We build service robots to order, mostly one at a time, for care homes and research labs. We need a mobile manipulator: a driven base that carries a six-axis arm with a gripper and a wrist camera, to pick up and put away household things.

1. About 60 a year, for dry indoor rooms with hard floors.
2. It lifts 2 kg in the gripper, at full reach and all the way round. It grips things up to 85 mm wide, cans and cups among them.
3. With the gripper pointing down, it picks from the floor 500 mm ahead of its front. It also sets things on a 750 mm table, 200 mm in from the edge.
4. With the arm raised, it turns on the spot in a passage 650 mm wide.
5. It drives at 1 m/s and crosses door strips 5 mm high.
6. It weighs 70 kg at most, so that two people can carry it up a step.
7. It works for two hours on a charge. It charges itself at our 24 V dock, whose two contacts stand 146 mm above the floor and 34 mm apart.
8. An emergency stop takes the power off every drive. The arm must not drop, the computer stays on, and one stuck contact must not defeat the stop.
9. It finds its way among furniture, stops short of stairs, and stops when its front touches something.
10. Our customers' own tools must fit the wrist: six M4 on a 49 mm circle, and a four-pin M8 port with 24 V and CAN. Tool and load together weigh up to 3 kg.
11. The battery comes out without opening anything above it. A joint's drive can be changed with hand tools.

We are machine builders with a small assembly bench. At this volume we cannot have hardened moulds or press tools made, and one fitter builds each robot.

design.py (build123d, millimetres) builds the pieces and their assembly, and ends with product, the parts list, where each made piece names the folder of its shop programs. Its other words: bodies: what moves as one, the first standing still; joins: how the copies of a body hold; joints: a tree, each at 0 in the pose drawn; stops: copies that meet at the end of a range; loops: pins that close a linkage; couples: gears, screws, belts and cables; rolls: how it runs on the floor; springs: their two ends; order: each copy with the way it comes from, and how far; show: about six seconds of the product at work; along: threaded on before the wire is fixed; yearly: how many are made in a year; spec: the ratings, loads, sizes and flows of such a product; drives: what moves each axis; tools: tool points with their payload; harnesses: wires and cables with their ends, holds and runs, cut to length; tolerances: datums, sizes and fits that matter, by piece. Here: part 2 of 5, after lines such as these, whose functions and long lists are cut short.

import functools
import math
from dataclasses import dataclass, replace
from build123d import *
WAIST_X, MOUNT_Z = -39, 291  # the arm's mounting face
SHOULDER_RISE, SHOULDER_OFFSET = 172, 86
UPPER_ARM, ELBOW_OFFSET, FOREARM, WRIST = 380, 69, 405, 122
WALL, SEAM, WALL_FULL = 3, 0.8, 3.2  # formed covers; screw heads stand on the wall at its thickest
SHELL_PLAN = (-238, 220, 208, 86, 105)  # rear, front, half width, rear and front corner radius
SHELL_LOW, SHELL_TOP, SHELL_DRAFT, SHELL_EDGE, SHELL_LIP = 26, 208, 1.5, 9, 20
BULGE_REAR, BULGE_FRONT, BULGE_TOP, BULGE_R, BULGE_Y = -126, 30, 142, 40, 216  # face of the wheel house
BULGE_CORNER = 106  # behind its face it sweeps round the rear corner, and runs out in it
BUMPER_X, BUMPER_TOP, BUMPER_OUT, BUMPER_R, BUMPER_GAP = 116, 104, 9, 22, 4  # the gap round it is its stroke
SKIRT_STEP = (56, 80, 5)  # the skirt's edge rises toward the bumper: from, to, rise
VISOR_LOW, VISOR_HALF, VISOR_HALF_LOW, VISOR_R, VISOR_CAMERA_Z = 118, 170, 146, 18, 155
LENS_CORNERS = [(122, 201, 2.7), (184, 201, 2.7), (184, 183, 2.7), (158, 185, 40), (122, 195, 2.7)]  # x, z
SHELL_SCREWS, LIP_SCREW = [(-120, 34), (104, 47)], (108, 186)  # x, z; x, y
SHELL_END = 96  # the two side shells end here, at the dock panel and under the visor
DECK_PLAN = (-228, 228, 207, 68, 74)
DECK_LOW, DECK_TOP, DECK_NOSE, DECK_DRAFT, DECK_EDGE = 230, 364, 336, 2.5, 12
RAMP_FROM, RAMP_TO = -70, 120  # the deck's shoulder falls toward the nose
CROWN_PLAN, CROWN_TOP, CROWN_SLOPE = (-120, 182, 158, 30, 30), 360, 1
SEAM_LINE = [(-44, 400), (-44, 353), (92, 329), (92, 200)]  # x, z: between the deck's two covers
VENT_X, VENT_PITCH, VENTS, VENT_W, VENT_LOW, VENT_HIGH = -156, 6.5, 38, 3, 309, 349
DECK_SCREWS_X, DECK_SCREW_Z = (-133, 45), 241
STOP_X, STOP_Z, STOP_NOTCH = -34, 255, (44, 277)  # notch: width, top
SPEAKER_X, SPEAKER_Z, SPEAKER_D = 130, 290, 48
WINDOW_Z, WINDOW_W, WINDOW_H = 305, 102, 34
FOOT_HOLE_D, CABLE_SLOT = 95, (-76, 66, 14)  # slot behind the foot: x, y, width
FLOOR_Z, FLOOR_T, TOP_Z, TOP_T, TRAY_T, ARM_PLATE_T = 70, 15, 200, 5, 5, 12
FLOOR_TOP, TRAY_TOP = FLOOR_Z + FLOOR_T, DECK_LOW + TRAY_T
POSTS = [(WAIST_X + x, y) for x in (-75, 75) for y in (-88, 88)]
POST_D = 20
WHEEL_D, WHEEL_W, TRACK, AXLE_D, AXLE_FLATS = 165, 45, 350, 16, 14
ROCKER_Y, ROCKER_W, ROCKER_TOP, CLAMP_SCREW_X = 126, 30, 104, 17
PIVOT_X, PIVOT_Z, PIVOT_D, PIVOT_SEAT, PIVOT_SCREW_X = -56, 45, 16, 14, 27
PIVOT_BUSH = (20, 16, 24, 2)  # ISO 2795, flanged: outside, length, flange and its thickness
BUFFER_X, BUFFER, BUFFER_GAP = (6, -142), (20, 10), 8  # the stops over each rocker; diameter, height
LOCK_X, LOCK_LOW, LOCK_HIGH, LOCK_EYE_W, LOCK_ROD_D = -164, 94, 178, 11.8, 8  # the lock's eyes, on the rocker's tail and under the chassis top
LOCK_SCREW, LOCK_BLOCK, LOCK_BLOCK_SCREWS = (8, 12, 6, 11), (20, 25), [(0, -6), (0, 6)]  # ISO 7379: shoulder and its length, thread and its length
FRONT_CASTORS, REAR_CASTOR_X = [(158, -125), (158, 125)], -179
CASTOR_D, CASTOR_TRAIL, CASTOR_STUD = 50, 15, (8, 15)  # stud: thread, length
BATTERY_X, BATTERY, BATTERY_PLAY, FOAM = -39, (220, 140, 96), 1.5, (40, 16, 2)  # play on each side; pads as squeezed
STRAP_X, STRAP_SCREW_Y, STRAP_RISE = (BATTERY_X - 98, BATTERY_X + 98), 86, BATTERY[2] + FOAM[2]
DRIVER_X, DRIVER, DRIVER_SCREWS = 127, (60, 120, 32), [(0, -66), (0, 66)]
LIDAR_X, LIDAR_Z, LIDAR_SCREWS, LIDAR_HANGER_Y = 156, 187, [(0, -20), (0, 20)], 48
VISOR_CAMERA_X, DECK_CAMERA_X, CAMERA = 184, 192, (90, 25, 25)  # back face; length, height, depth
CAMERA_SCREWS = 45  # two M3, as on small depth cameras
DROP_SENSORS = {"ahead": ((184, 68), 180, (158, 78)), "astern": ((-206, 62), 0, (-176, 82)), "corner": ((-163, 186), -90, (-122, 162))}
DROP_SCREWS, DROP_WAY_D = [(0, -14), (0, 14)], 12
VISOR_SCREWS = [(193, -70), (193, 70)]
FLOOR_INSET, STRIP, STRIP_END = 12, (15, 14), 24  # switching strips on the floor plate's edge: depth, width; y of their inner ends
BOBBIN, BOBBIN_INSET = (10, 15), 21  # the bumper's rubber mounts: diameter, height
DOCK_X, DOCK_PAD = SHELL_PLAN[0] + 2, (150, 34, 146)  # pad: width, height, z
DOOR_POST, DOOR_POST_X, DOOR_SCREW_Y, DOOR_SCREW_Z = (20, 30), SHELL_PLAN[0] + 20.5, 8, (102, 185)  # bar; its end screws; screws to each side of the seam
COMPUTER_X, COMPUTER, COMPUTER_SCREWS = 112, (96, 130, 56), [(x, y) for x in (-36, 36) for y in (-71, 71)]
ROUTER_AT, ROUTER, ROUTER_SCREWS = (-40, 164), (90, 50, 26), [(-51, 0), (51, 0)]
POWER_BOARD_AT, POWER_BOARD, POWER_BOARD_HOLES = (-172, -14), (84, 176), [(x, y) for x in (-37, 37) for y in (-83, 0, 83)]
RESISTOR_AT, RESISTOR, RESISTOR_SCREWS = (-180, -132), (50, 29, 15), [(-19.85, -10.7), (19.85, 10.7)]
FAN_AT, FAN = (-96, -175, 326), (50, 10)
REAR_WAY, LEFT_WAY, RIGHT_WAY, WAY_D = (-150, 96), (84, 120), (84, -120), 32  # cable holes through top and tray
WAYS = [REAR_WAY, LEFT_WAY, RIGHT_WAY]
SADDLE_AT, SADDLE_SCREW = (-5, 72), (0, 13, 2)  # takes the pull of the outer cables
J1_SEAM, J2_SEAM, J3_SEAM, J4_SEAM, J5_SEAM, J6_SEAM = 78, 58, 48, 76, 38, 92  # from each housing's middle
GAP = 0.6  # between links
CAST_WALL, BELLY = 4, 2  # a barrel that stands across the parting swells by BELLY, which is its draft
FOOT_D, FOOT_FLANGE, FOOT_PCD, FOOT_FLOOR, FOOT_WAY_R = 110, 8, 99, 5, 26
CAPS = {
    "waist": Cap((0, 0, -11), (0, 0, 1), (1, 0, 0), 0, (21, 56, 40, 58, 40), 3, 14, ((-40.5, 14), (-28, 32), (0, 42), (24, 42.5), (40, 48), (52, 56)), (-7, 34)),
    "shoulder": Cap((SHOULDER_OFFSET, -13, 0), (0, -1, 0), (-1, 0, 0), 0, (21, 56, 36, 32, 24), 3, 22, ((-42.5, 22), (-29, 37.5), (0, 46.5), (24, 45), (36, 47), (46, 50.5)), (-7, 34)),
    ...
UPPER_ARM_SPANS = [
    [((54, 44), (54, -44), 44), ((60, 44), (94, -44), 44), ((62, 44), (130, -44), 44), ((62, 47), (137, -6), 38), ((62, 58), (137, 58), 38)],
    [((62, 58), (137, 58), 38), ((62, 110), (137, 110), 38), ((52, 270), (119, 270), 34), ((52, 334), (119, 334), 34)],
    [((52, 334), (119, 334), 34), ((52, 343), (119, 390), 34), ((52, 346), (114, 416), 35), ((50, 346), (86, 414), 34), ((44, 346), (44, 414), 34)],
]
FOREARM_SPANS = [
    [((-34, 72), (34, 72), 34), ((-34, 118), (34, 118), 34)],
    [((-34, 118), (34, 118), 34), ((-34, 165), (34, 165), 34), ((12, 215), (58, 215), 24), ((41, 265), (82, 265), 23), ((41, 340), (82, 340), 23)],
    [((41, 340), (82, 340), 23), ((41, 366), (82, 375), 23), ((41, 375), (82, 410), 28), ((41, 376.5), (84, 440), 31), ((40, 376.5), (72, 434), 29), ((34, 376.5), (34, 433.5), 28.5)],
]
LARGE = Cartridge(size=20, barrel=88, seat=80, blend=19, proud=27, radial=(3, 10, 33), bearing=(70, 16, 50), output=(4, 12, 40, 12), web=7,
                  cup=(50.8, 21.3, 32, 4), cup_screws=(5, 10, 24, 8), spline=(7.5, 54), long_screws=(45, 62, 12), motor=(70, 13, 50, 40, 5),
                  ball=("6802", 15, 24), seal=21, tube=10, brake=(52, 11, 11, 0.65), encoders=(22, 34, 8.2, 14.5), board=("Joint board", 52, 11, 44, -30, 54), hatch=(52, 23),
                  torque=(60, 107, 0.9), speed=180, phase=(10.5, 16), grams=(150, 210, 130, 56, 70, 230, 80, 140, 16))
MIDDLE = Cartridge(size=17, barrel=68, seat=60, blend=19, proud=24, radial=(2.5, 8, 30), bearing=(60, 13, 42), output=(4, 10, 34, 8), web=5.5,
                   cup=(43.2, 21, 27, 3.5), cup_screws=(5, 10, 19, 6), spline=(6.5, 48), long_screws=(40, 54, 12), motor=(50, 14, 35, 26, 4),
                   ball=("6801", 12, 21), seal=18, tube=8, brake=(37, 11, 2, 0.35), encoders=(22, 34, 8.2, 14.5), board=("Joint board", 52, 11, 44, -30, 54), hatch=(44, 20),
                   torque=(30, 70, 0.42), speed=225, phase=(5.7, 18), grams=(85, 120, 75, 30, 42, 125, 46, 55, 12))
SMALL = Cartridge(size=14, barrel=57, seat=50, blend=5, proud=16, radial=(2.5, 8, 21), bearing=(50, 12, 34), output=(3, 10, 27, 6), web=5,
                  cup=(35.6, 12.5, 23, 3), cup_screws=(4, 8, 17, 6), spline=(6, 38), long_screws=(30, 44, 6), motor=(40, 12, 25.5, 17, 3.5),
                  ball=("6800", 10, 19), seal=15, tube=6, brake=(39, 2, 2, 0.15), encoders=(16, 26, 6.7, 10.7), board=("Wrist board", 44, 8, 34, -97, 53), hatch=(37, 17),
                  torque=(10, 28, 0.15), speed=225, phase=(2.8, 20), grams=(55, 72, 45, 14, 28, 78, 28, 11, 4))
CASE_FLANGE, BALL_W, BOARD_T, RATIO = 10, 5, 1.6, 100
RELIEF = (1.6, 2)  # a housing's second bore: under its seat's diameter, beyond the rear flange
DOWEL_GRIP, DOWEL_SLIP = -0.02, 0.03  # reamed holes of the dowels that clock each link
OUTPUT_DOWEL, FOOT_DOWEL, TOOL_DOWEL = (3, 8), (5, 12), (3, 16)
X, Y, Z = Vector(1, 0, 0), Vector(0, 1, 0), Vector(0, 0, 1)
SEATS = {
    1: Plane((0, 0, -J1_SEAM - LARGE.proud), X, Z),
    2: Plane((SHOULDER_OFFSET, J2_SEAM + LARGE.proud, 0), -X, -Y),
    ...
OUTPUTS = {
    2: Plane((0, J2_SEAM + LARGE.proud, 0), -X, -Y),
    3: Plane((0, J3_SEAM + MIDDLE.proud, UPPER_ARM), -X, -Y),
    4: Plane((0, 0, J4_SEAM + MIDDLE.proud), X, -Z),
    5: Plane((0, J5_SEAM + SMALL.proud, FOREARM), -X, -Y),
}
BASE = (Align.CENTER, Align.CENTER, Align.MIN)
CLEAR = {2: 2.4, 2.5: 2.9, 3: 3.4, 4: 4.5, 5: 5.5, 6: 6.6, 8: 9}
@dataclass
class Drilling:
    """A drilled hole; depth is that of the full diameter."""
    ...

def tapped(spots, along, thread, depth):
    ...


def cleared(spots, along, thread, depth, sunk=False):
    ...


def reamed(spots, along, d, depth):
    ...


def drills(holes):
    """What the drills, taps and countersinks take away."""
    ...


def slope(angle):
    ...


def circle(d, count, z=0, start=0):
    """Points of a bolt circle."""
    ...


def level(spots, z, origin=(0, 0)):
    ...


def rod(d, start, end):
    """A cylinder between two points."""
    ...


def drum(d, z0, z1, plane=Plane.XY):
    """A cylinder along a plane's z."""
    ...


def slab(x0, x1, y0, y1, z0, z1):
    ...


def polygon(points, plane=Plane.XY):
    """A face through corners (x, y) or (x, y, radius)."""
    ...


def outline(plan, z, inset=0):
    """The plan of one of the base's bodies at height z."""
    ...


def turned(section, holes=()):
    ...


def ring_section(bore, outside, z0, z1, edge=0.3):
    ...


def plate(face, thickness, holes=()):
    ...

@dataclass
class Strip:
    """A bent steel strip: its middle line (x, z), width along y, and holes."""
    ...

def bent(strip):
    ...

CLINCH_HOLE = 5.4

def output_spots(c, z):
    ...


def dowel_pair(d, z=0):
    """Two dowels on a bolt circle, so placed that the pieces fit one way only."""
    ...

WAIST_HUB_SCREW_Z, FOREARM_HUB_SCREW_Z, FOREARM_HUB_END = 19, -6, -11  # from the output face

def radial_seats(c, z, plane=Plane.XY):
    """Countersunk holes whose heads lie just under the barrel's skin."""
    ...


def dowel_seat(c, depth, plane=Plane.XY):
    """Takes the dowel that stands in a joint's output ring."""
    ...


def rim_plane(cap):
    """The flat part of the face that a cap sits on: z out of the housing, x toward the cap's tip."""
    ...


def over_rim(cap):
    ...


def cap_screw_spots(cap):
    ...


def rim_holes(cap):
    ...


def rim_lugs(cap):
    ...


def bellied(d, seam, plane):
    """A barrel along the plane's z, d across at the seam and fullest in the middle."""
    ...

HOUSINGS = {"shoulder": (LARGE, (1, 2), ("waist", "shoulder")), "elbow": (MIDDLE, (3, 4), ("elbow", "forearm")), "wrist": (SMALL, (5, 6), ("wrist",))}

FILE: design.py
@functools.cache
def barrels(name):
    """A housing's two barrels, blended, before their ends are cut."""
    c = HOUSINGS[name][0]
    with BuildPart() as body:
        if name == "shoulder":
            add([drum(c.barrel, 0, 220, SEATS[1]), bellied(c.barrel, J2_SEAM, Plane((SHOULDER_OFFSET, 0, 0), X, Y))])
        elif name == "elbow":
            add([drum(c.barrel, 0, 220, SEATS[4]), bellied(c.barrel, J3_SEAM, Plane((0, 0, 0), -Z, Y))])
        else:
            with BuildSketch(Plane((0, J5_SEAM + 4, 0), Z, -Y)):
                Circle(c.barrel / 2)
            with BuildSketch(Plane((0, -40, -4.5), Z, -Y)):
                Ellipse(c.barrel / 2 + 5.5, c.barrel / 2 + 1)
            loft(ruled=True)
            add(Solid.make_cylinder(c.barrel / 2, 110, Plane((0, 0, -2), Y, -Z)))
        if name != "wrist":
            fillet(body.edges().filter_by(GeomType.BSPLINE), c.blend)
    return body.part


def beyond(plane):
    return slab(-300, 300, -300, 300, 0, 300).moved(plane.location)


def seam_plane(c, seat):
    """A housing's face toward the next link: z out of the housing."""
    return -seat.offset(c.proud)


@functools.cache
def housing_body(name):
    """The housing's skin: its barrels, cut off and rounded at the rims."""
    with BuildPart() as body:
        add(barrels(name))
        for cap in HOUSINGS[name][2]:
            add(over_rim(cap).moved(rim_plane(cap).location), mode=Mode.SUBTRACT)
            if CAPS[cap].edge:
                edges = [e for face in rim_faces(body.part, cap) for e in face.edges()]
                fillet([e for e in edges if edges.count(e) == 1], CAPS[cap].edge)
    return body.part


def rim_faces(body, cap):
    """The faces that a cap sits on."""
    rim = over_rim(cap).moved(rim_plane(cap).location).shell()
    return [face for face in body.faces() if rim.distance_to(face.position_at(0.5, 0.5)) < 0.001]


def mouth_d(c):
    """The opening under a cap."""
    return c.seat - (6 if c is LARGE else 2)


def housing_room(name, start=0):
    """The cored room behind the seats, from start behind each output face."""
    c, joints, caps = HOUSINGS[name]
    with BuildPart() as room:
        for j in joints:
            add(drum(mouth_d(c), start, 100 if j == 6 else c.board_z + 52, SEATS[j]))
        if name == "shoulder":
            add(rod(46, (0, 0, -20), (SHOULDER_OFFSET, 0, -10)).intersect(slab(18, 62, -99, 99, -99, 99)))
        elif name == "elbow":
            add(rod(46, (5, 0, 12), (5, 0, ELBOW_OFFSET - 14)))
            add(rod(16, (-4, -31, 20), (-4, -12, 48)))  # the bus passes the board here
        add([lug for cap in caps for lug in rim_lugs(cap)], mode=Mode.SUBTRACT)
    return room.part


def housing(name):
    c, joints, caps = HOUSINGS[name]
    r, relief, step, floor = c.seat / 2, (c.seat - RELIEF[0]) / 2, c.case_z + CASE_FLANGE, c.back_z + RELIEF[1]
    seat = turned([(0, c.proud - 1), (r + 1.5, c.proud - 1), (r, c.proud + 0.5), (r, step), (relief, step), (relief, floor), (0, floor)])
    with BuildPart() as piece:
        add(housing_body(name))
        add(housing_room(name), mode=Mode.SUBTRACT)
        for j in joints:
            add([beyond(seam_plane(c, SEATS[j])), seat.moved(SEATS[j].location)], mode=Mode.SUBTRACT)
            add(drills(radial_seats(c, c.radial[2], SEATS[j])), mode=Mode.SUBTRACT)
        add(drills([hole for cap in caps for hole in rim_holes(cap)]), mode=Mode.SUBTRACT)
    return piece.part


def make_shoulder_housing():
    return housing("shoulder")


def make_elbow_housing():
    return housing("elbow")


def make_wrist_housing():
    return housing("wrist")


CAP_WALL, CAP_SEAT = 1.6, 2


def dome(cap, wall=0):
    """A pear-shaped body whose crown stands over the rim; with a wall, the room inside it."""
    crown = Edge.make_spline([Vector(p) for p in CAPS[cap].dome])
    side = [crown @ (k / 12) + (crown % (k / 12)).cross(Z) * wall for k in range(13)]
    with BuildPart() as pear:
        with BuildSketch(Plane.XZ):
            with BuildLine():
                Spline(heel := side[0] - crown % 0, *side[1:-1], tip := side[-1] + crown % 1)
                Polyline(tip, (tip.X, 0), (heel.X, 0), heel)
            make_face()
        revolve(axis=Axis.X)
    return pear.part.moved(Location((0, 0, -CAPS[cap].sunk), (180, 0, 0)))


def joint_cap(cap):
    spots = level(cap_screw_spots(cap), CAP_SEAT)
    with BuildPart() as piece:
        add(dome(cap))
        add(dome(cap, CAP_WALL).cut(*[rod(7.4, p - Z * 40, p + Z * 40) for p in spots]), mode=Mode.SUBTRACT)
        add(over_rim(cap), mode=Mode.INTERSECT)
        add([rod(4.4, p, p + Z * 30) for p in spots] + drills(cleared(spots, -Z, 2, 4)), mode=Mode.SUBTRACT)
    return piece.part


def make_waist_cap():
    return joint_cap("waist")


def make_shoulder_cap():
    return joint_cap("shoulder")


def make_elbow_cap():
    return joint_cap("elbow")


def make_forearm_cap():
    return joint_cap("forearm")


def make_wrist_cap():
    return joint_cap("wrist")


# ================================================================ upper arm and forearm
LINKS = {"upper arm": (UPPER_ARM_SPANS, {2: LARGE, 3: MIDDLE}), "forearm": (FOREARM_SPANS, {5: SMALL})}


@functools.cache
def link_body(name, wall=0):
    """A link's skin, lofted through elliptic sections; with a wall, the room inside it."""
    spans, weights, faces = LINKS[name][0], [1, 1 / 3, 1 / 3, 1], []

    def half_ellipse(row, side):
        inner, outer = Vector(0, *row[0]), Vector(0, *row[1])
        along, across = ((inner - outer) / 2 - (inner - outer).normalized() * wall) * 2 * side, X * (row[2] - wall) * side
        return [(inner + outer) / 2 + p for p in (across, across + along, along - across, -across)]

    for span in spans:
        faces += [Face.make_bezier_surface([half_ellipse(row, side) for row in span], [weights] * len(span)) for side in (1, -1)]
    for row in (spans[0][0], spans[-1][-1]):
        faces.append(Face(Wire([Edge.make_bezier(*half_ellipse(row, side), weights=weights) for side in (1, -1)])))
    return Solid(Shell(faces)).fix()


@functools.cache
def link_room(name):
    """The cored room, which ends at the walls that the joints are screwed to."""
    with BuildPart() as room:
        add(link_body(name, CAST_WALL))
        for j, c in LINKS[name][1].items():
            add(drum(c.barrel + 1, -c.web, 60, OUTPUTS[j]), mode=Mode.SUBTRACT)
        if name == "forearm":
            add(turned([(27, 40), (27, FOREARM_HUB_END - 2), (40, FOREARM_HUB_END - 15), (40, 40)]).moved(OUTPUTS[4].location), mode=Mode.SUBTRACT)
    return room.part


def hatch_screw_spots(c):
    return circle(c.hatch[1], 2, -c.web)


def web_holes(c, plane):
    """Drilled from the joint's side."""
    spots = lambda points: [plane.from_local_coords((p.X, p.Y, 0)) for p in points]
    way = -plane.z_dir
    return cleared(spots(output_spots(c, 0)), way, c.output[0], c.web + 0.5) + tapped(spots(hatch_screw_spots(c)), way, 2, c.web + 1) + [Drilling(plane.origin, way, c.tube + 2, c.web + 0.5)] + dowel_seat(c, c.web, plane)


def link(name):
    with BuildPart() as piece:
        add(link_body(name))
        add(link_room(name), mode=Mode.SUBTRACT)
        for j, c in LINKS[name][1].items():
            r, pilot, face = c.bearing[0] / 2 + 0.5, c.bearing[2] / 2 + 0.02, c.proud - GAP
            pocket = turned([(0, 0), (pilot, 0), (pilot, 1.5), (r, 1.5), (r, face, 0.5), (c.barrel / 2 + 6, face), (c.barrel / 2 + 6, face + 8), (0, face + 8)])
            add([pocket.moved(OUTPUTS[j].location * Rot(0, 0, 45)), drum(c.hatch[0], -80, -c.web, OUTPUTS[j])], mode=Mode.SUBTRACT)
            add(drills(web_holes(c, OUTPUTS[j])), mode=Mode.SUBTRACT)
        if name == "forearm":
            r, face = MIDDLE.seat / 2, MIDDLE.proud - GAP
            socket = turned([(0, FOREARM_HUB_END), (r, FOREARM_HUB_END), (r, 1.5), (r + 0.5, 1.5), (r + 0.5, face, 0.5), (50, face), (50, 40), (0, 40)])
            add(socket.moved(OUTPUTS[4].location), mode=Mode.SUBTRACT)
            add(drills(radial_seats(MIDDLE, FOREARM_HUB_SCREW_Z, OUTPUTS[4])), mode=Mode.SUBTRACT)
    return piece.part


def make_upper_arm():
    return link("upper arm")


def make_forearm():
    return link("forearm")


def hatch(name, j):
    """A piece of the link's skin on two hollow posts, over the output screws."""
    c, plane = LINKS[name][1][j], OUTPUTS[j]
    feet, out = [plane.from_local_coords(p) for p in hatch_screw_spots(c)], -plane.z_dir
    with BuildPart() as piece:
        add(drum(c.hatch[0] - 0.6, -80, -c.web - 5, plane))
        add(link_body(name, 2), mode=Mode.SUBTRACT)
        add([rod(6.8, p, p + out * 70) for p in feet])
        add(link_body(name), mode=Mode.INTERSECT)
        add([rod(4.4, p + out * CAP_SEAT, p + out * 80) for p in feet] + drills(cleared(feet, out, 2, 4)), mode=Mode.SUBTRACT)
    return piece.part


def make_shoulder_hatch():
    return hatch("upper arm", 2)


def make_elbow_hatch():
    return hatch("upper arm", 3)


def make_wrist_hatch():
    return hatch("forearm", 5)


# Cable ties round the two long links; a second loop holds the outer cables.
TIES, TIE_W, TIE_T = {"upper arm": Plane((0, 88, 270), X, Z), "forearm": Plane((0, 47, 255), X, (0, 0.3, 0.95))}, 3.6, 1.1
USB_D, GRIPPER_CABLE_D = 3.5, 4.5
BUNDLE_D, TIE_TAIL = USB_D + GRIPPER_CABLE_D, 13
TIE_EYES = {"upper arm": ((0, BUNDLE_D),), "forearm": ((2.6, USB_D), (-2.6, GRIPPER_CABLE_D))}  # offset and bore; on the forearm the loop is a figure of eight


@functools.cache
def tie_girth(name):
    """The middle of the link's section under its tie, its two half axes, and the middle of each eye."""
    b = section(link_body(name).moved(TIES[name].location.inverse()), Plane.XY, mode=Mode.PRIVATE).bounding_box()
    return b.center(), b.size.X / 2, b.size.Y / 2, [b.center() + Vector(-b.size.X / 2 - TIE_T - BUNDLE_D / 2, offset) for offset, _ in TIE_EYES[name]]


def link_tie(name, tail=0):
    middle, a, b, eyes = tie_girth(name)
    with BuildPart() as tie:
        with BuildSketch(TIES[name]):
            with Locations(middle):
                Ellipse(a + TIE_T, b + TIE_T)
                with Locations((-a - TIE_T, 0)):  # head
                    Rectangle(5, BUNDLE_D + 3)
                    if tail:
                        Rectangle(BUNDLE_D + TIE_T + tail, TIE_T, align=(Align.MAX, Align.CENTER))
            for wall, mode in ((TIE_T, Mode.ADD), (0, Mode.SUBTRACT)):
                for eye, (_, bore) in zip(eyes, TIE_EYES[name]):
                    with Locations(eye):
                        Circle(bore / 2 + wall, mode=mode)
            with Locations(middle):
                Ellipse(a - 3, b - 3, mode=Mode.SUBTRACT)
        extrude(amount=TIE_W / 2, both=True)
        add(link_body(name), mode=Mode.SUBTRACT)
    return tie.part


def make_upper_arm_tie():
    return link_tie("upper arm")


def make_forearm_tie():
    return link_tie("forearm", TIE_TAIL)


# ================================================================ covers of the base
def shell_side(x, z):
    """The outside of the lower shell's flank."""
    return (BULGE_Y if x < BULGE_FRONT else SHELL_PLAN[2]) - z * slope(SHELL_DRAFT)


def deck_lean(z):
    """How far the deck's walls have leaned in at height z."""
    return (z - DECK_LOW + 10) * slope(DECK_DRAFT)


@functools.cache
def shell_body(inset=0, bulges=True):
    """The lower body, solid; with an inset, the room inside it."""
    with BuildPart() as body:
        extrude(outline(SHELL_PLAN, 0, inset), SHELL_TOP - inset, taper=SHELL_DRAFT)
        fillet(body.edges().group_by(Axis.Z)[-1], SHELL_EDGE - inset)
        if bulges:
            rims = []
            for depth in (26, 0):
                grow = 1.5 * depth - 0.3 * inset
                front, top = BULGE_FRONT + 2.4 * grow, BULGE_TOP + grow
                rims.append(polygon([(BULGE_REAR, -60), (front, -60), (front, top, BULGE_R + grow), (BULGE_REAR, top)], Plane((0, depth + inset - BULGE_Y, 0), X, (0, -1, slope(SHELL_DRAFT)))))
            bulge = Solid.make_loft([rim.outer_wire() for rim in rims], ruled=True)
            face = bulge.faces().sort_by(Axis.Y)[0]
            bulge = bulge.fillet(22 - inset, face.edges().sort_by(Axis.Z)[1:].sort_by(Axis.X)[1:])
            bulge = bulge.fuse(Solid.revolve(bulge.faces().sort_by(Axis.X)[0], 90, Axis((BULGE_REAR, BULGE_CORNER - BULGE_Y, 0), -Z)))
            add([bulge, bulge.mirror(Plane.XZ)])
        split(bisect_by=Plane.XY.offset(6 - inset))
    return body.part


def visor_outline(grow=0):
    low, foot, top = VISOR_LOW - grow, VISOR_HALF_LOW + grow, VISOR_HALF + grow
    return polygon([(-foot, low, VISOR_R + grow), (foot, low, VISOR_R + grow), (top, SHELL_TOP + 6), (-top, SHELL_TOP + 6)], Plane(X * 150, Y, X - Z * slope(SHELL_DRAFT)))


def lens_outline(grow=0):
    face = polygon(LENS_CORNERS, Plane.XZ.offset(150))
    return Face(face.outer_wire().offset_2d(grow)) if grow else face


def window(width, height, radius, plane):
    return polygon([(x * width / 2, y * height / 2, radius) for x, y in ((-1, -1), (1, -1), (1, 1), (-1, 1))], plane)


def end_wall(way, y, z):
    """A place on the inside of the shell's front (way 1) or rear wall (-1); its z looks outward."""
    return Plane((SHELL_PLAN[way > 0] - way * (WALL + z * slope(SHELL_DRAFT)), y, z), Y, (way, 0, slope(SHELL_DRAFT)))


def door_screw_seats(side, door):
    """Where the dock panel or a side shell is screwed to a door post."""
    return [end_wall(-1, side * (SHELL_END + (-DOOR_SCREW_Y if door else DOOR_SCREW_Y)), z) for z in DOOR_SCREW_Z]


def wall_holes(seats):
    return [hole for seat in seats for hole in cleared([seat.offset(WALL).origin], -seat.z_dir, 4, WALL + 1)]


def shell_holes(side):
    flank = [Drilling(Vector(x, side * (shell_side(x, z) + 0.5), z), -Y * side, CLEAR[4], 5) for x, z in SHELL_SCREWS]
    return flank + cleared([(LIP_SCREW[0], side * LIP_SCREW[1], SHELL_TOP)], -Z, 4, WALL + 1) + wall_holes(door_screw_seats(side, False))


def shell_opening():
    """Inside the top lip, which has a tab for one screw on each side."""
    with BuildSketch(Plane.XY.offset(TOP_Z)) as opening:
        add(outline(SHELL_PLAN, 0, SHELL_LIP))
        with Locations([(LIP_SCREW[0], side * LIP_SCREW[1]) for side in (-1, 1)]):
            Circle(7, mode=Mode.SUBTRACT)
        offset(amount=-8.5)
        offset(amount=8.5)
    return opening.sketch


def bumper_recess():
    """What is cut from the shell's front, seen from the side."""
    (start, end, rise), x, top = SKIRT_STEP, BUMPER_X - BUMPER_GAP, BUMPER_TOP + BUMPER_GAP
    return polygon([(2 * start - end, SHELL_LOW - rise), (2 * start - end, 0), (300, 0), (300, top), (x, top, BUMPER_R + BUMPER_GAP), (x, SHELL_LOW + rise), (end, SHELL_LOW + rise, 40)], Plane.XZ)


@functools.cache
def shell_skin():
    with BuildPart() as skin:
        add(shell_body())
        add(shell_body(WALL), mode=Mode.SUBTRACT)
        split(bisect_by=Plane.XY.offset(SHELL_LOW))
        extrude(shell_opening(), 20, Z, mode=Mode.SUBTRACT)
    return skin.part


@functools.cache
def make_right_shell():
    """Comes off sideways, with deck, visor and bumper in place."""
    with BuildPart() as shell:
        add(shell_skin())
        split(bisect_by=Plane.XZ.offset(SHELL_END + SEAM / 2))
        extrude(visor_outline(), 100, mode=Mode.SUBTRACT)
        extrude(lens_outline(), 100, mode=Mode.SUBTRACT)
        extrude(bumper_recess(), 250, mode=Mode.SUBTRACT)
        add(drills(shell_holes(-1)), mode=Mode.SUBTRACT)
    return shell.part


def make_left_shell():
    with BuildPart() as shell:
        mirror(make_right_shell(), Plane.XZ)
    return shell.part


def inlay(face, backing, top):
    """A flush piece of the shell's skin, with a flange that lies on the shell's inside."""
    way = face.normal_at()
    with BuildPart() as piece:
        extrude(backing, 250, way)
        add(shell_body(WALL, False), mode=Mode.INTERSECT)
        split(bisect_by=Plane.XY.offset(top), keep=Keep.BOTTOM)
        add(shell_body(0, False).intersect(Solid.extrude(face, way * 250)))
        add(shell_body(WALL + 2, False), mode=Mode.SUBTRACT)
        extrude(outline(SHELL_PLAN, TOP_Z - 1, SHELL_LIP - 5.5), 20, mode=Mode.SUBTRACT)
    return piece.part


SILL_H = 8


def make_visor():
    with BuildPart() as visor:
        add(inlay(visor_outline(-0.4), visor_outline(SILL_H), 176))
        extrude(window(CAMERA[0] - 6, CAMERA[1] - 4, 10, Plane((190, 0, VISOR_CAMERA_Z), Y, X)), 40, mode=Mode.SUBTRACT)
        for x, y in VISOR_SCREWS:  # it stands on two legs
            leg = [(-7, 0), (15, 0), (20, 26), (19.5, 52), (18.5, 52), (8, 4), (-7, 4)]
            extrude(polygon(leg, Plane((x, y, FLOOR_TOP), X, -Y)), 8, both=True)
        add(drills(cleared(level(VISOR_SCREWS, FLOOR_TOP), Z, 4, 5)), mode=Mode.SUBTRACT)
    return visor.part


def visor_sill_drawing():
    """The strip of skin between the side shells' ends, bonded on the visor's flange."""
    return window(2 * SHELL_END - SEAM, SILL_H, 0.5, Plane.XY), WALL, []


def make_visor_sill():
    return plate(*visor_sill_drawing())


@functools.cache
def make_right_light_lens():
    return inlay(lens_outline(-0.4), lens_outline(4).moved(Location((-4, 0, -2))), 197)


def make_left_light_lens():
    with BuildPart() as lens:
        mirror(make_right_light_lens(), Plane.XZ)
    return lens.part


@functools.cache
def bumper_body(inset=0):
    with BuildPart() as body:
        extrude(outline((0, *SHELL_PLAN[1:]), 0, inset - BUMPER_OUT), BUMPER_TOP - inset, taper=SHELL_DRAFT)
        fillet(body.edges().group_by(Axis.Z)[-1], 7 - inset)
    return body.part


def bumper_side():
    return polygon([(BUMPER_X, SHELL_LOW), (300, SHELL_LOW), (300, BUMPER_TOP + 1), (BUMPER_X, BUMPER_TOP + 1, BUMPER_R)], Plane.XZ)


def make_bumper():
    with BuildPart() as bumper:
        add(bumper_body())
        add(bumper_body(WALL), mode=Mode.SUBTRACT)
        extrude(outline(SHELL_PLAN, 50, 0.5), 60, mode=Mode.SUBTRACT)
        extrude(bumper_side(), 250, both=True, mode=Mode.INTERSECT)
    return bumper.part


BUMPER_SEAT = (-BOBBIN_INSET, 0, FLOOR_Z - BOBBIN[1] - 4)  # under the head of a bracket's screw


def make_bumper_bracket():
    """Bonded in the bumper, and hung on a rubber mount; x runs outward from the shell's plan."""
    (x, _, z), corner, wall = BUMPER_SEAT, SHELL_PLAN[4], BUMPER_OUT - WALL
    side = [(x - 7, z), (x + 8, z), (1, z - 16), (wall, z - 16), (wall, z + 14), (0, z + 14), (-6, z + 4), (x - 7, z + 4)]
    with BuildPart() as bracket:
        extrude(polygon(side, Plane.XZ), 7, both=True)
        add(Solid.make_cone(corner + wall, corner + wall - FLOOR_Z * slope(SHELL_DRAFT), FLOOR_Z, Plane((-corner, 0, 0), -X, Z)), mode=Mode.INTERSECT)
        add(drills(cleared([BUMPER_SEAT], Z, 4, 5)), mode=Mode.SUBTRACT)
    return bracket.part


@functools.cache
def deck_body(inset=0):
    """The deck, solid; with an inset, the room inside it."""
    top, nose = DECK_TOP - inset, DECK_NOSE - inset
    with BuildPart() as body:
        extrude(outline(DECK_PLAN, DECK_LOW - 10, inset), 160, taper=DECK_DRAFT)
        extrude(polygon([(-300, top), (RAMP_FROM, top, 300), (RAMP_TO, nose, 200), (300, nose), (300, 400), (-300, 400)], Plane.XZ), 300, both=True, mode=Mode.SUBTRACT)
        flanks = [f for f in body.faces() if abs(f.normal_at().Z) < 0.2]
        fillet([e for f in flanks for e in f.edges() if e.bounding_box().min.Z > nose - 1], DECK_EDGE - inset)
        crown = Solid.extrude_taper(outline(CROWN_PLAN, -28 - inset, 0.4 * inset - 28), Z * 28, 45)
        crown = crown.fillet(16 - inset, crown.edges().group_by(Axis.Z)[-1])
        add(crown.moved(Location((0, 0, CROWN_TOP), (0, CROWN_SLOPE, 0))))
    return body.part


def cover_side(front):
    """What belongs to the front or the rear cover, seen from the side."""
    shift, far = (SEAM / 2, 300) if front else (-SEAM / 2, -300)
    line = [(x + shift, z + shift, 4)[: 2 + (0 < k < 3)] for k, (x, z) in enumerate(SEAM_LINE)]
    return polygon([*line, (far, line[-1][1]), (far, line[0][1])], Plane.XZ)


def vents():
    """x and top of each slot; the tops follow the seam."""
    (x0, z0), (x1, z1) = SEAM_LINE[1:3]
    return [(x, round(min(VENT_HIGH, z0 - 8 + (z1 - z0) * (x - x0) / (x1 - x0)), 1)) for x in (VENT_X + k * VENT_PITCH for k in range(VENTS))]


def deck_window(grow=0, x=200):
    return window(WINDOW_W + 2 * grow, WINDOW_H + 2 * grow, 10 + grow, Plane((x, 0, WINDOW_Z), Y, X))


def cable_slot(grow=0, z=0, front=SEAM_LINE[0][0]):
    x, y, half = CABLE_SLOT[0] - grow, CABLE_SLOT[1], CABLE_SLOT[2] / 2 + grow
    return polygon([(x, y - half, 6 + grow), (front, y - half), (front, y + half), (x, y + half, 6 + grow)], Plane.XY.offset(z))


def deck_opening():
    """The hole round the foot, with the slot for the outer cables."""
    with BuildSketch(Plane.XY.offset(DECK_NOSE)) as opening:
        with Locations((WAIST_X, 0)):
            Circle(FOOT_HOLE_D / 2)
        add(cable_slot())
    return opening.sketch


def make_slot_grommet():
    """Lines the slot in which the outer cables slide."""
    low, front = DECK_TOP - 9, SEAM_LINE[0][0] - 1
    with BuildPart() as grommet:
        extrude(cable_slot(4, low, front), 12)
        add(deck_body(WALL), mode=Mode.INTERSECT)
        extrude(cable_slot(-0.2, low, front), DECK_TOP + 0.5 - low)
        throat = [cable_slot(grow, z).outer_wire() for grow, z in ((1.5, low), (-0.8, low + 1), (-1.6, low + 3), (-1.6, DECK_TOP - 1), (-1.1, DECK_TOP + 0.5))]
        add(Solid.make_loft(throat, ruled=True), mode=Mode.SUBTRACT)
    return grommet.part


def deck_cover(front):
    with BuildPart() as cover:
        add(deck_body())
        add(deck_body(WALL), mode=Mode.SUBTRACT)
        split(bisect_by=Plane.XY.offset(DECK_LOW))
        extrude(cover_side(front), 250, both=True, mode=Mode.INTERSECT)
        extrude(deck_opening(), 40, mode=Mode.SUBTRACT)
    return cover.part


def make_front_cover():
    with BuildPart() as cover:
        add(deck_cover(True))
        extrude(deck_window(), 40, mode=Mode.SUBTRACT)
        add(rod(SPEAKER_D, (SPEAKER_X, -180, SPEAKER_Z), (SPEAKER_X, -220, SPEAKER_Z)), mode=Mode.SUBTRACT)
    return cover.part


def make_rear_cover():
    with BuildPart() as cover:
        add(deck_cover(False))
        with BuildSketch(Plane.XZ):
            for x, top in vents():
                with Locations((x, (top + VENT_LOW) / 2)):
                    SlotOverall(top - VENT_LOW, VENT_W, rotation=90)
            with Locations([(x, DECK_SCREW_Z) for x in DECK_SCREWS_X]):
                Circle(CLEAR[4] / 2)
        extrude(amount=250, both=True, mode=Mode.SUBTRACT)
        extrude(stop_notch(), 60, mode=Mode.SUBTRACT)
    return cover.part


def stop_notch():
    return window(STOP_NOTCH[0], 2 * (STOP_NOTCH[1] - DECK_LOW), 4, Plane((STOP_X, -180, DECK_LOW), X, -Y))


def make_camera_bezel():
    """A black frame in the deck's window, bonded from inside."""
    with BuildPart() as bezel:
        extrude(deck_window(2.5, DECK_CAMERA_X + CAMERA[2] + 0.6), 20)
        add(deck_body(WALL), mode=Mode.INTERSECT)
        extrude(deck_window(-0.4, DECK_CAMERA_X + CAMERA[2] + 0.6), 8)
        extrude(deck_window(-6), 40, mode=Mode.SUBTRACT)
    return bezel.part


# ================================================================ frame of the base
BUFFERS = [(x, side * ROCKER_Y) for side in (-1, 1) for x in BUFFER_X]
LOCK_BLOCK_Y = ROCKER_Y + (ROCKER_W - LOCK_BLOCK[1]) / 2
LOCK_SCREWS = [(LOCK_X + x, side * LOCK_BLOCK_Y + y) for side in (-1, 1) for x, y in LOCK_BLOCK_SCREWS]
DROP_AT = {(name, side): Pos(x, side * y, FLOOR_Z) * Rot(0, 0, side * turn) * Rot(180, 0, 0) for name, ((x, y), turn, _) in DROP_SENSORS.items() for side in (-1, 1)}
PIVOT_PLAY = 0.2  # along the pin
PIVOT_BLOCK_Y = ROCKER_Y - ROCKER_W - PIVOT_BUSH[3] - PIVOT_PLAY / 2
PIVOT_SCREWS, PIVOT_EAR = [(-PIVOT_SCREW_X, 0), (PIVOT_SCREW_X, 0)], 13
STRAP_SCREWS = [(0, -STRAP_SCREW_Y), (0, STRAP_SCREW_Y)]
BATTERY_STOP_X, BATTERY_STOP_SCREWS = BATTERY_X + BATTERY[0] / 2 + FOAM[2], [(14, -18), (14, 18)]
DOOR_POST_SCREWS = [(DOOR_POST_X, side * SHELL_END + y) for side in (-1, 1) for y in (-DOOR_SCREW_Y, DOOR_SCREW_Y)]
HANGER_SCREWS = [(0, -LIDAR_HANGER_Y), (0, LIDAR_HANGER_Y)]
SHELL_BRACKET_SCREWS, UPRIGHT_SCREWS = [(-27, -6), (-27, 6)], [(-15, -18), (-15, 18)]
STOP_PANEL_Y, STOP_SCREWS = -180, [(STOP_X - 31, -188), (STOP_X + 31, -188)]
BLOCK, BLOCK_SCREW = (26, 12), -19  # length, side


def facing(x, y, z=0):
    """A place on either flank whose x looks outward."""
    return Location((x, y, z), (0, 0, math.copysign(90, y)))


SHELL_BRACKETS = [facing(x, side * (shell_side(x, FLOOR_Z - 1) - WALL - 1)) for x, _ in SHELL_SCREWS for side in (-1, 1)]
COVER_BLOCKS = [facing(x, side * (DECK_PLAN[2] - deck_lean(DECK_SCREW_Z) - WALL * (1 + (x > 0))), DECK_SCREW_Z) for x in DECK_SCREWS_X for side in (-1, 1)]
DOOR_POSTS = [Location(end_wall(-1, side * SHELL_END, FLOOR_TOP).origin + X * DOOR_POST[0] / 2, (0, SHELL_DRAFT, 0)) for side in (-1, 1)]
BUMPER_BRACKETS = [Pos(SHELL_PLAN[1] - SHELL_PLAN[4], side * y) * Rot(0, 0, side * turn) * Pos(SHELL_PLAN[4], 0) for y, turn in ((50, 0), (SHELL_PLAN[2] - SHELL_PLAN[4], 80)) for side in (-1, 1)]
VISOR_BRACKET, DECK_BRACKET = Location((VISOR_CAMERA_X, 0, FLOOR_TOP)), Location((DECK_CAMERA_X, 0, TRAY_TOP))
FAN_BRACKET = facing(*FAN_AT[:2], TRAY_TOP)
CAMERA_RISE, FAN_RISE = WINDOW_Z - TRAY_TOP, FAN_AT[2] - TRAY_TOP - 0.4 * FAN[0]


def under(places, spots, z):
    """The spots of each place, at height z."""
    return [Vector(*tuple((at * Location(p)).position)[:2], z) for at in places for p in spots]


def pierced(face, holes):
    """A plate's face with round holes (x, y, diameter)."""
    return face.make_holes([Wire.make_circle(d / 2, Plane((x, y, face.center().Z))) for x, y, d in holes])

def floor_plate_drawing():
    wheel, inner, slot, tail = WHEEL_D / 2 + 10, TRACK / 2 - WHEEL_W / 2 - 5, ROCKER_Y - ROCKER_W / 2 - 5, REAR_CASTOR_X - 22
    with BuildSketch() as shape:
        add(outline(SHELL_PLAN, 0, FLOOR_INSET))
        lock = [(LOCK_X - 16, inner, 4), (LOCK_X - 16, inner + 15, 6), (LOCK_X + 18, inner + 15, 6), (LOCK_X + 18, inner, 4)]
        for side in (-1, 1):  # room for wheel, brake, axle, rocker and its lock
            notch = [(wheel, 220), (wheel, inner, 6), (49, inner, 4), (49, slot, 6), (17, slot, 3), (17, 94, 6), (-17, 94, 6), (-17, slot, 3), (tail, slot, 6), (tail, inner, 6), *lock, (-wheel, inner, 4), (-wheel, 220)]
            add(polygon([(p[0], side * p[1], *p[2:]) for p in notch]), mode=Mode.SUBTRACT)
    m4 = under([VISOR_BRACKET], UPRIGHT_SCREWS, FLOOR_T) + level(DRIVER_SCREWS, FLOOR_T, (DRIVER_X, 0)) + level(VISOR_SCREWS, FLOOR_T) + level(BATTERY_STOP_SCREWS, FLOOR_T, (BATTERY_STOP_X, 0))
    m4 += [p for x in STRAP_X for p in level(STRAP_SCREWS, FLOOR_T, (x, 0))]
    holes = tapped(m4, -Z, 4, 8) + tapped(under(SHELL_BRACKETS, SHELL_BRACKET_SCREWS, 0) + under(BUMPER_BRACKETS, [BUMPER_SEAT], 0) + under(DROP_AT.values(), DROP_SCREWS, 0), Z, 4, 8)
    holes += tapped(level(FRONT_CASTORS, 0) + [p for side in (-1, 1) for p in level(PIVOT_SCREWS, 0, (PIVOT_X, side * PIVOT_BLOCK_Y))], Z, 8, FLOOR_T + 3)
    holes += cleared(level(DOOR_POST_SCREWS, 0), Z, 4, FLOOR_T + 1) + cleared(level(POSTS, 0), Z, 8, FLOOR_T + 1)
    for z, along, depth in ((0, Z, FLOOR_T + 1), (FLOOR_T, -Z, 2)):  # the holes for wires are countersunk at both ends
        holes += [Drilling(Vector(x, side * y, z), along, DROP_WAY_D, depth, sink=DROP_WAY_D + 3) for _, _, (x, y) in DROP_SENSORS.values() for side in (-1, 1)]
    return shape.face(), FLOOR_T, holes


def chassis_top_drawing():
    holes = [(*p, CLEAR[8]) for p in POSTS] + [(*p, CLEAR[6]) for p in BUFFERS] + [(*p, CLEAR[5]) for p in LOCK_SCREWS] + [(*p, WAY_D) for p in WAYS] + [(LIDAR_X, 0, 52)]
    small = cleared(level(HANGER_SCREWS, 0, (LIDAR_X, 0)), Z, 4, TOP_T + 1) + cleared(level(DOOR_POST_SCREWS, TOP_T), -Z, 4, TOP_T + 1, sunk=True)
    small += tapped([(LIP_SCREW[0], side * LIP_SCREW[1], 0) for side in (-1, 1)], Z, 4, TOP_T + 1.5)
    return pierced(outline(SHELL_PLAN, 0, SHELL_LIP - 5), holes), TOP_T, small


def deck_tray_drawing():
    m4 = level(COMPUTER_SCREWS, 0, (COMPUTER_X, 0)) + level(ROUTER_SCREWS, 0, ROUTER_AT) + level(STOP_SCREWS, 0)
    m4 += under([DECK_BRACKET, FAN_BRACKET], UPRIGHT_SCREWS, 0) + under(COVER_BLOCKS, [(BLOCK_SCREW, 0)], 0)
    face = pierced(outline(DECK_PLAN, 0, 5), [(*p, CLEAR[8]) for p in POSTS] + [(*p, WAY_D) for p in WAYS])
    return face, TRAY_T, tapped(m4, Z, 4, TRAY_T + 1.5) + tapped(level(POWER_BOARD_HOLES, 0, POWER_BOARD_AT) + level(RESISTOR_SCREWS, 0, RESISTOR_AT), Z, 3, TRAY_T + 1.5)


def arm_plate_drawing():
    face = pierced(window(180, 206, 15, Plane((WAIST_X, 0, 0))), [(WAIST_X, 0, 2 * FOOT_WAY_R)])
    holes = cleared(level(POSTS, ARM_PLATE_T), -Z, 8, ARM_PLATE_T + 1) + tapped(level([SADDLE_SCREW[:2]], ARM_PLATE_T, SADDLE_AT), -Z, 4, 7.5)
    holes += reamed([p + X * WAIST_X for p in dowel_pair(FOOT_PCD, ARM_PLATE_T)], -Z, FOOT_DOWEL[0] + DOWEL_GRIP, FOOT_DOWEL[1] / 2 + 1)
    return face, ARM_PLATE_T, holes + tapped([p + X * WAIST_X for p in circle(FOOT_PCD, 6, ARM_PLATE_T)], -Z, 5, ARM_PLATE_T + 2)


def frame_post_drawing():
    length = TOP_Z - FLOOR_TOP
    return [(0, 0), (POST_D / 2, 0, 0.5), (POST_D / 2, length, 0.5), (0, length)], tapped([(0, 0, 0)], Z, 8, 18) + tapped([(0, 0, length)], -Z, 8, 22)


def gap_post_drawing():
    return ring_section(CLEAR[8], POST_D, 0, DECK_LOW - TOP_Z - TOP_T, 0.5), []


def deck_post_drawing():
    return ring_section(CLEAR[8], POST_D, 0, MOUNT_Z - ARM_PLATE_T - TRAY_TOP, 0.5), []


BUFFER_POST_Z = ROCKER_TOP + BUFFER_GAP + BUFFER[1]


def buffer_post_drawing():
    length = TOP_Z - BUFFER_POST_Z
    return [(0, 0), (POST_D / 2, 0, 0.5), (POST_D / 2, length, 0.5), (0, length)], tapped([(0, 0, 0)], Z, 6, 13) + tapped([(0, 0, length)], -Z, 6, 13)


PIVOT_FITS = (PIVOT_SEAT + 0.03, PIVOT_D - 0.04)  # pressed in the block; running in the bushes


def pivot_pin_drawing():
    """z runs outward from the shoulder, which is pressed home on the pivot block."""
    (seat, journal), head, length = (d / 2 for d in PIVOT_FITS), PIVOT_BUSH[2] / 2, ROCKER_W + 2 * PIVOT_BUSH[3] + PIVOT_PLAY
    return [(0, 1 - ROCKER_W), (seat, 1 - ROCKER_W, 1), (seat, 0), (journal, 0, 0.3), (journal, length), (head, length), (head, length + 4, 0.8), (0, length + 4)], []


def charging_contact_drawing():
    return [(0, 0), (10, 0, 0.8), (10, 3), (4.9, 3), (4.9, 7, 0.3), (0, 7)], tapped([(0, 0, 7)], -Z, 3, 3.6)


def make_floor_plate():
    return plate(*floor_plate_drawing())


def make_battery_pad():
    return plate(window(*FOAM[:2], 2, Plane.XY), FOAM[2])


def make_chassis_top():
    return plate(*chassis_top_drawing())


def make_deck_tray():
    return plate(*deck_tray_drawing())


def make_arm_plate():
    return plate(*arm_plate_drawing())


def make_frame_post():
    return turned(*frame_post_drawing())


def make_gap_post():
    return turned(*gap_post_drawing())


def make_deck_post():
    return turned(*deck_post_drawing())


def make_buffer_post():
    return turned(*buffer_post_drawing())


def make_pivot_pin():
    return turned(*pivot_pin_drawing())


def make_charging_contact():
    return turned(*charging_contact_drawing())


DOOR_POST_H = (TOP_Z - FLOOR_TOP) / math.cos(math.radians(SHELL_DRAFT))


def door_post_holes():
    holes = tapped(level(DOOR_POST_SCREWS[:2], FLOOR_TOP), Z, 4, 11) + tapped(level(DOOR_POST_SCREWS[:2], TOP_Z), -Z, 4, 8)
    holes += [hole for door in (True, False) for seat in door_screw_seats(-1, door) for hole in tapped([seat.origin], -seat.z_dir, 4, 8)]
    back = DOOR_POSTS[0].inverse()
    return [replace(h, at=point(back, h.at), along=heading(back, h.along)) for h in holes]


def make_door_post():
    """It leans with the shell, so its ends are mitred."""
    half, lean = DOOR_POST[0] / 2, DOOR_POST[0] / 2 * slope(SHELL_DRAFT)
    side = [(-half, -lean), (half, lean), (half, DOOR_POST_H + lean), (-half, DOOR_POST_H - lean)]
    return plate(polygon(side, Plane.XZ.offset(-DOOR_POST[1] / 2)), DOOR_POST[1], door_post_holes())


AXLE_LOW = WHEEL_D / 2 - AXLE_FLATS / 2
CLAMP_T, CLAMP_GAP, CLAMP_SCREWS = 10, 0.5, [(-CLAMP_SCREW_X, 0), (CLAMP_SCREW_X, 0)]


def rocker_holes():
    holes = tapped(level(CLAMP_SCREWS, AXLE_LOW + CLAMP_GAP), Z, 6, 13) + tapped([(REAR_CASTOR_X, 0, FLOOR_Z)], Z, CASTOR_STUD[0], CASTOR_STUD[1] + 2)
    holes += tapped([(LOCK_X, ROCKER_W / 2, LOCK_LOW)], -Y, LOCK_SCREW[2], 13) + tapped([(LOCK_X, -ROCKER_W / 2, LOCK_LOW)], Y, LOCK_SCREW[2], 13)  # it serves on either side
    return holes + reamed([(PIVOT_X, ROCKER_W / 2, PIVOT_Z)], -Y, PIVOT_BUSH[0], ROCKER_W + 1)


def make_rocker():
    jaw, slot, roof, boss, tail = AXLE_LOW + CLAMP_GAP, AXLE_D / 2 + 0.05, AXLE_LOW + AXLE_FLATS, PIVOT_Z - 16, REAR_CASTOR_X - 14
    axle = [(slot, jaw), (slot, roof, 4.1), (-slot, roof, 4.1), (-slot, jaw)]  # takes the flats of the motor's axle
    belly = [(-36, jaw, 8), (PIVOT_X + 16, boss, 15), (PIVOT_X - 13, boss, 15), (PIVOT_X - 46, FLOOR_Z, 20), (tail, FLOOR_Z, 2)]
    side = [(28, ROCKER_TOP, 3), (28, jaw, 2), *axle, *belly, (tail, ROCKER_TOP, 10)]
    return plate(polygon(side, Plane.XZ.offset(-ROCKER_W / 2)), ROCKER_W, rocker_holes())


def rocker_swing(x):
    """The angle, tail up, at which a rocker meets the buffer at x."""
    reach, top = abs(x - PIVOT_X) + BUFFER[0] / 2, ROCKER_TOP - PIVOT_Z
    angle = math.acos(top / math.hypot(reach, top + BUFFER_GAP)) - math.atan2(reach, top + BUFFER_GAP)
    return round(math.copysign(math.degrees(angle), PIVOT_X - x), 2)


def lock_block_holes():
    return tapped([Y * LOCK_BLOCK[1] / 2], -Y, LOCK_SCREW[2], 13) + tapped(level(LOCK_BLOCK_SCREWS, TOP_Z - LOCK_HIGH), -Z, 5, 12.5)


LOCK_BLOCK_ENDS = (-10, TOP_Z - LOCK_HIGH)


def make_lock_block():
    low, top = LOCK_BLOCK_ENDS
    with BuildPart() as block:
        with Locations((0, 0, low)):
            Box(*LOCK_BLOCK, top - low, align=BASE)
        add(drills(lock_block_holes()), mode=Mode.SUBTRACT)
    return block.part


def pivot_block_holes():
    return cleared(level(PIVOT_SCREWS, FLOOR_Z - PIVOT_Z), -Z, 8, PIVOT_EAR + 1) + reamed([Y * ROCKER_W / 2], -Y, PIVOT_SEAT, ROCKER_W + 1)


def make_pivot_block():
    top, end = FLOOR_Z - PIVOT_Z, PIVOT_SCREW_X + 9
    side = [(end, top, 1), (end, top - PIVOT_EAR, 2), (15, top - PIVOT_EAR, 4.1), (15, -15, 12)]
    return plate(polygon(side + [(-x, z, r) for x, z, r in reversed(side)], Plane.XZ.offset(-ROCKER_W / 2)), ROCKER_W, pivot_block_holes())


def axle_clamp_drawing():
    return window(52, ROCKER_W, 4, Plane.XY), CLAMP_T, cleared(level(CLAMP_SCREWS, 0), Z, 6, CLAMP_T + 1)


def make_axle_clamp():
    return plate(*axle_clamp_drawing())


def shell_nut_seat(z):
    """On the inside of the bracket's leg, which leans with the shell."""
    return Plane(((FLOOR_Z - 1 - z) * slope(SHELL_DRAFT) - 1, 0, z), Y, (-1, 0, -slope(SHELL_DRAFT)))


def shell_bracket_strip():
    top, seats = FLOOR_Z - 1, [shell_nut_seat(z) for _, z in SHELL_SCREWS]
    holes = cleared(level(SHELL_BRACKET_SCREWS, top - 1), Z, 4, 3) + [Drilling(seat.origin, -seat.z_dir, CLINCH_HOLE, 3) for seat in seats]
    return Strip([(-35, top), (0, top), (42 * slope(SHELL_DRAFT), top - 42)], 24, holes)


def hat(half, rise, reach, width, holes):
    side = [(half, rise), (half, 1), (reach, 1)]
    return Strip([(-x, z) for x, z in reversed(side)] + side, width, holes)


def battery_strap_strip():
    return hat(BATTERY[1] / 2 + BATTERY_PLAY + 1, STRAP_RISE + 1, STRAP_SCREW_Y + 8, 24, cleared([(y, 0, 0) for _, y in STRAP_SCREWS], Z, 4, 3))


def battery_stop_strip():
    return Strip([(22, 1), (1, 1), (1, 28)], 58, cleared(level(BATTERY_STOP_SCREWS, 0), Z, 4, 3))


def lidar_hanger_strip():
    drop = TOP_Z - LIDAR_Z
    return hat(33, drop + 1, LIDAR_HANGER_Y + 8, 40, [Drilling(Vector(y, 0, 0), Z, CLINCH_HOLE, 3) for _, y in HANGER_SCREWS] + cleared([(y, 0, drop) for _, y in LIDAR_SCREWS], Z, 3, 3))


def upright(rise, spacing):
    holes = cleared(level(UPRIGHT_SCREWS, 0), Z, 4, 3) + cleared([(0, y * spacing / 2, rise) for y in (-1, 1)], -X, 3, 3)
    return Strip([(-23, 1), (-1, 1), (-1, rise + 6)], 58, holes)


def camera_stand_strip():
    return upright(CAMERA_RISE, CAMERA_SCREWS)


def fan_stand_strip():
    return upright(FAN_RISE, 0.8 * FAN[0])


def make_shell_bracket():
    return bent(shell_bracket_strip())


def make_battery_strap():
    return bent(battery_strap_strip())


def make_battery_stop():
    return bent(battery_stop_strip())


def make_lidar_hanger():
    return bent(lidar_hanger_strip())


def make_camera_stand():
    return bent(camera_stand_strip())


def make_fan_stand():
    return bent(fan_stand_strip())


def cover_block_holes():
    return tapped([(0, 0, 0)], -X, 4, 11) + cleared([(BLOCK_SCREW, 0, BLOCK[1] / 2)], -Z, 4, BLOCK[1] + 1)


def make_cover_block():
    half, lean = BLOCK[1] / 2, BLOCK[1] / 2 * slope(DECK_DRAFT)
    return plate(polygon([(-BLOCK[0], -half), (lean, -half), (-lean, half), (-BLOCK[0], half)], Plane.XZ.offset(-half)), BLOCK[1], cover_block_holes())


def cover_tongue_drawing():
    """Bonded in the front cover; the rear cover's front screw passes through it."""
    return pierced(polygon([(-10, -5.5, 3), (100, -5.5, 3), (100, 16, 3), (-10, 16, 3)]), [(0, 0, 4.8)]), WALL, []


def make_cover_tongue():
    return plate(*cover_tongue_drawing())


def make_stop_pocket():
    half, top, mouth = STOP_NOTCH[0] / 2, STOP_NOTCH[1], deck_lean(STOP_NOTCH[1]) + WALL + 0.8 - DECK_PLAN[2]
    with BuildPart() as pocket:
        add([slab(STOP_X - half - 2, STOP_X + half + 2, mouth, STOP_PANEL_Y + 3, TRAY_TOP, top + 2), slab(STOP_X - 38, STOP_X + 38, mouth, STOP_PANEL_Y + 3, TRAY_TOP, TRAY_TOP + 4)])
        extrude(window(2 * half, top - TRAY_TOP - 2, 4, Plane((STOP_X, STOP_PANEL_Y, (top + TRAY_TOP + 2) / 2), X, -Y)), 40, mode=Mode.SUBTRACT)
        add(rod(16.3, (STOP_X, -200, STOP_Z), (STOP_X, -160, STOP_Z)), mode=Mode.SUBTRACT)  # IEC 60947-5-1 panel hole, 16 mm
        add(drills(cleared(level(STOP_SCREWS, TRAY_TOP), Z, 4, 5)), mode=Mode.SUBTRACT)
    return pocket.part


CONTACT_Y, SWITCH_Y, SWITCH, SWITCH_DEPTH = (-50, -16), 22, (19, 13), 13


def make_dock_panel():
    """The door behind which the battery slides out; its two horns keep the pack against the front stop."""
    z, bar, half = DOCK_PAD[2], DOOR_SCREW_Z[0], SHELL_END - DOOR_POST[1] / 2 - 1
    with BuildPart() as panel:
        add(shell_skin())
        add(slab(-300, 0, SEAM / 2 - SHELL_END, SHELL_END - SEAM / 2, 0, 300), mode=Mode.INTERSECT)
        extrude(window(*DOCK_PAD[:2], 8, Plane((DOCK_X, 0, z), Y, X)), 7)
        add(slab(DOCK_X + 3, DOCK_X + 15, -half, half, bar - 3, bar + 3))
        add([slab(DOCK_X + 3, BATTERY_X - BATTERY[0] / 2, side * 58, side * 63, bar - 12, bar + 12) for side in (-1, 1)])
        for y in CONTACT_Y:
            add([rod(20.4, (DOCK_X, y, z), (DOCK_X + 3, y, z)), rod(10, (DOCK_X, y, z), (DOCK_X + 9, y, z))], mode=Mode.SUBTRACT)
        for grow, depth in ((0.1, 9), (2.5, 5)):  # cut-out of the rocker switch, sunk
            add(slab(DOCK_X, DOCK_X + depth, SWITCH_Y - SWITCH[0] / 2 - grow, SWITCH_Y + SWITCH[0] / 2 + grow, z - SWITCH[1] / 2 - grow, z + SWITCH[1] / 2 + grow), mode=Mode.SUBTRACT)
        add(drills(wall_holes(door_screw_seats(-1, True) + door_screw_seats(1, True))), mode=Mode.SUBTRACT)
    return panel.part


def make_power_board():
    return plate(pierced(window(*POWER_BOARD, 3, Plane.XY), [(*p, 3.2) for p in POWER_BOARD_HOLES]), BOARD_T)


# ================================================================ bought units of the base
SOCKET_SIZES = {"XT60": (16, 8.6, 2.5), "XT30": (10.6, 5.6, 6), "USB-A": (13, 6, 12), "USB-C": (9, 3.4, 6.5), "RJ45": (14, 13.4, 2.5), "Mini-Fit 2x5": (22.7, 10, 2.5),
                "Micro-Fit 2x1": (4.5, 7.4, 6), "Micro-Fit 2x2": (7.4, 7.4, 2.5), "JST PH 2": (6.2, 5, 4.5), "JST PH 3": (8.2, 5, 4.5), "JST PH 15": (32.2, 5, 4.5)}
# Sockets: kind, mouth, way out, way along the pins.
BATTERY_SOCKETS = {name: (kind, (-BATTERY[0] / 2, y, 80), -X, Y) for name, kind, y in (("out", "XT60", 48), ("switch", "Micro-Fit 2x1", 0), ("charge", "XT30", -33), ("gauge", "JST PH 3", 24))}
DRIVER_SOCKETS = {name: (kind, (x, y, DRIVER[2]), Z, X) for name, kind, x, y in (
    ("supply", "XT30", -16, -50), ("bus", "JST PH 3", 12, -52), ("stop", "Micro-Fit 2x1", -3, -50), ("right io", "JST PH 15", 8, -30), ("left io", "JST PH 15", 8, 30))}
DRIVER_SOCKETS |= {f"{name} wheel": ("Mini-Fit 2x5", (12, side * DRIVER[1] / 2, 21), Y * side, X) for name, side in (("right", -1), ("left", 1))}
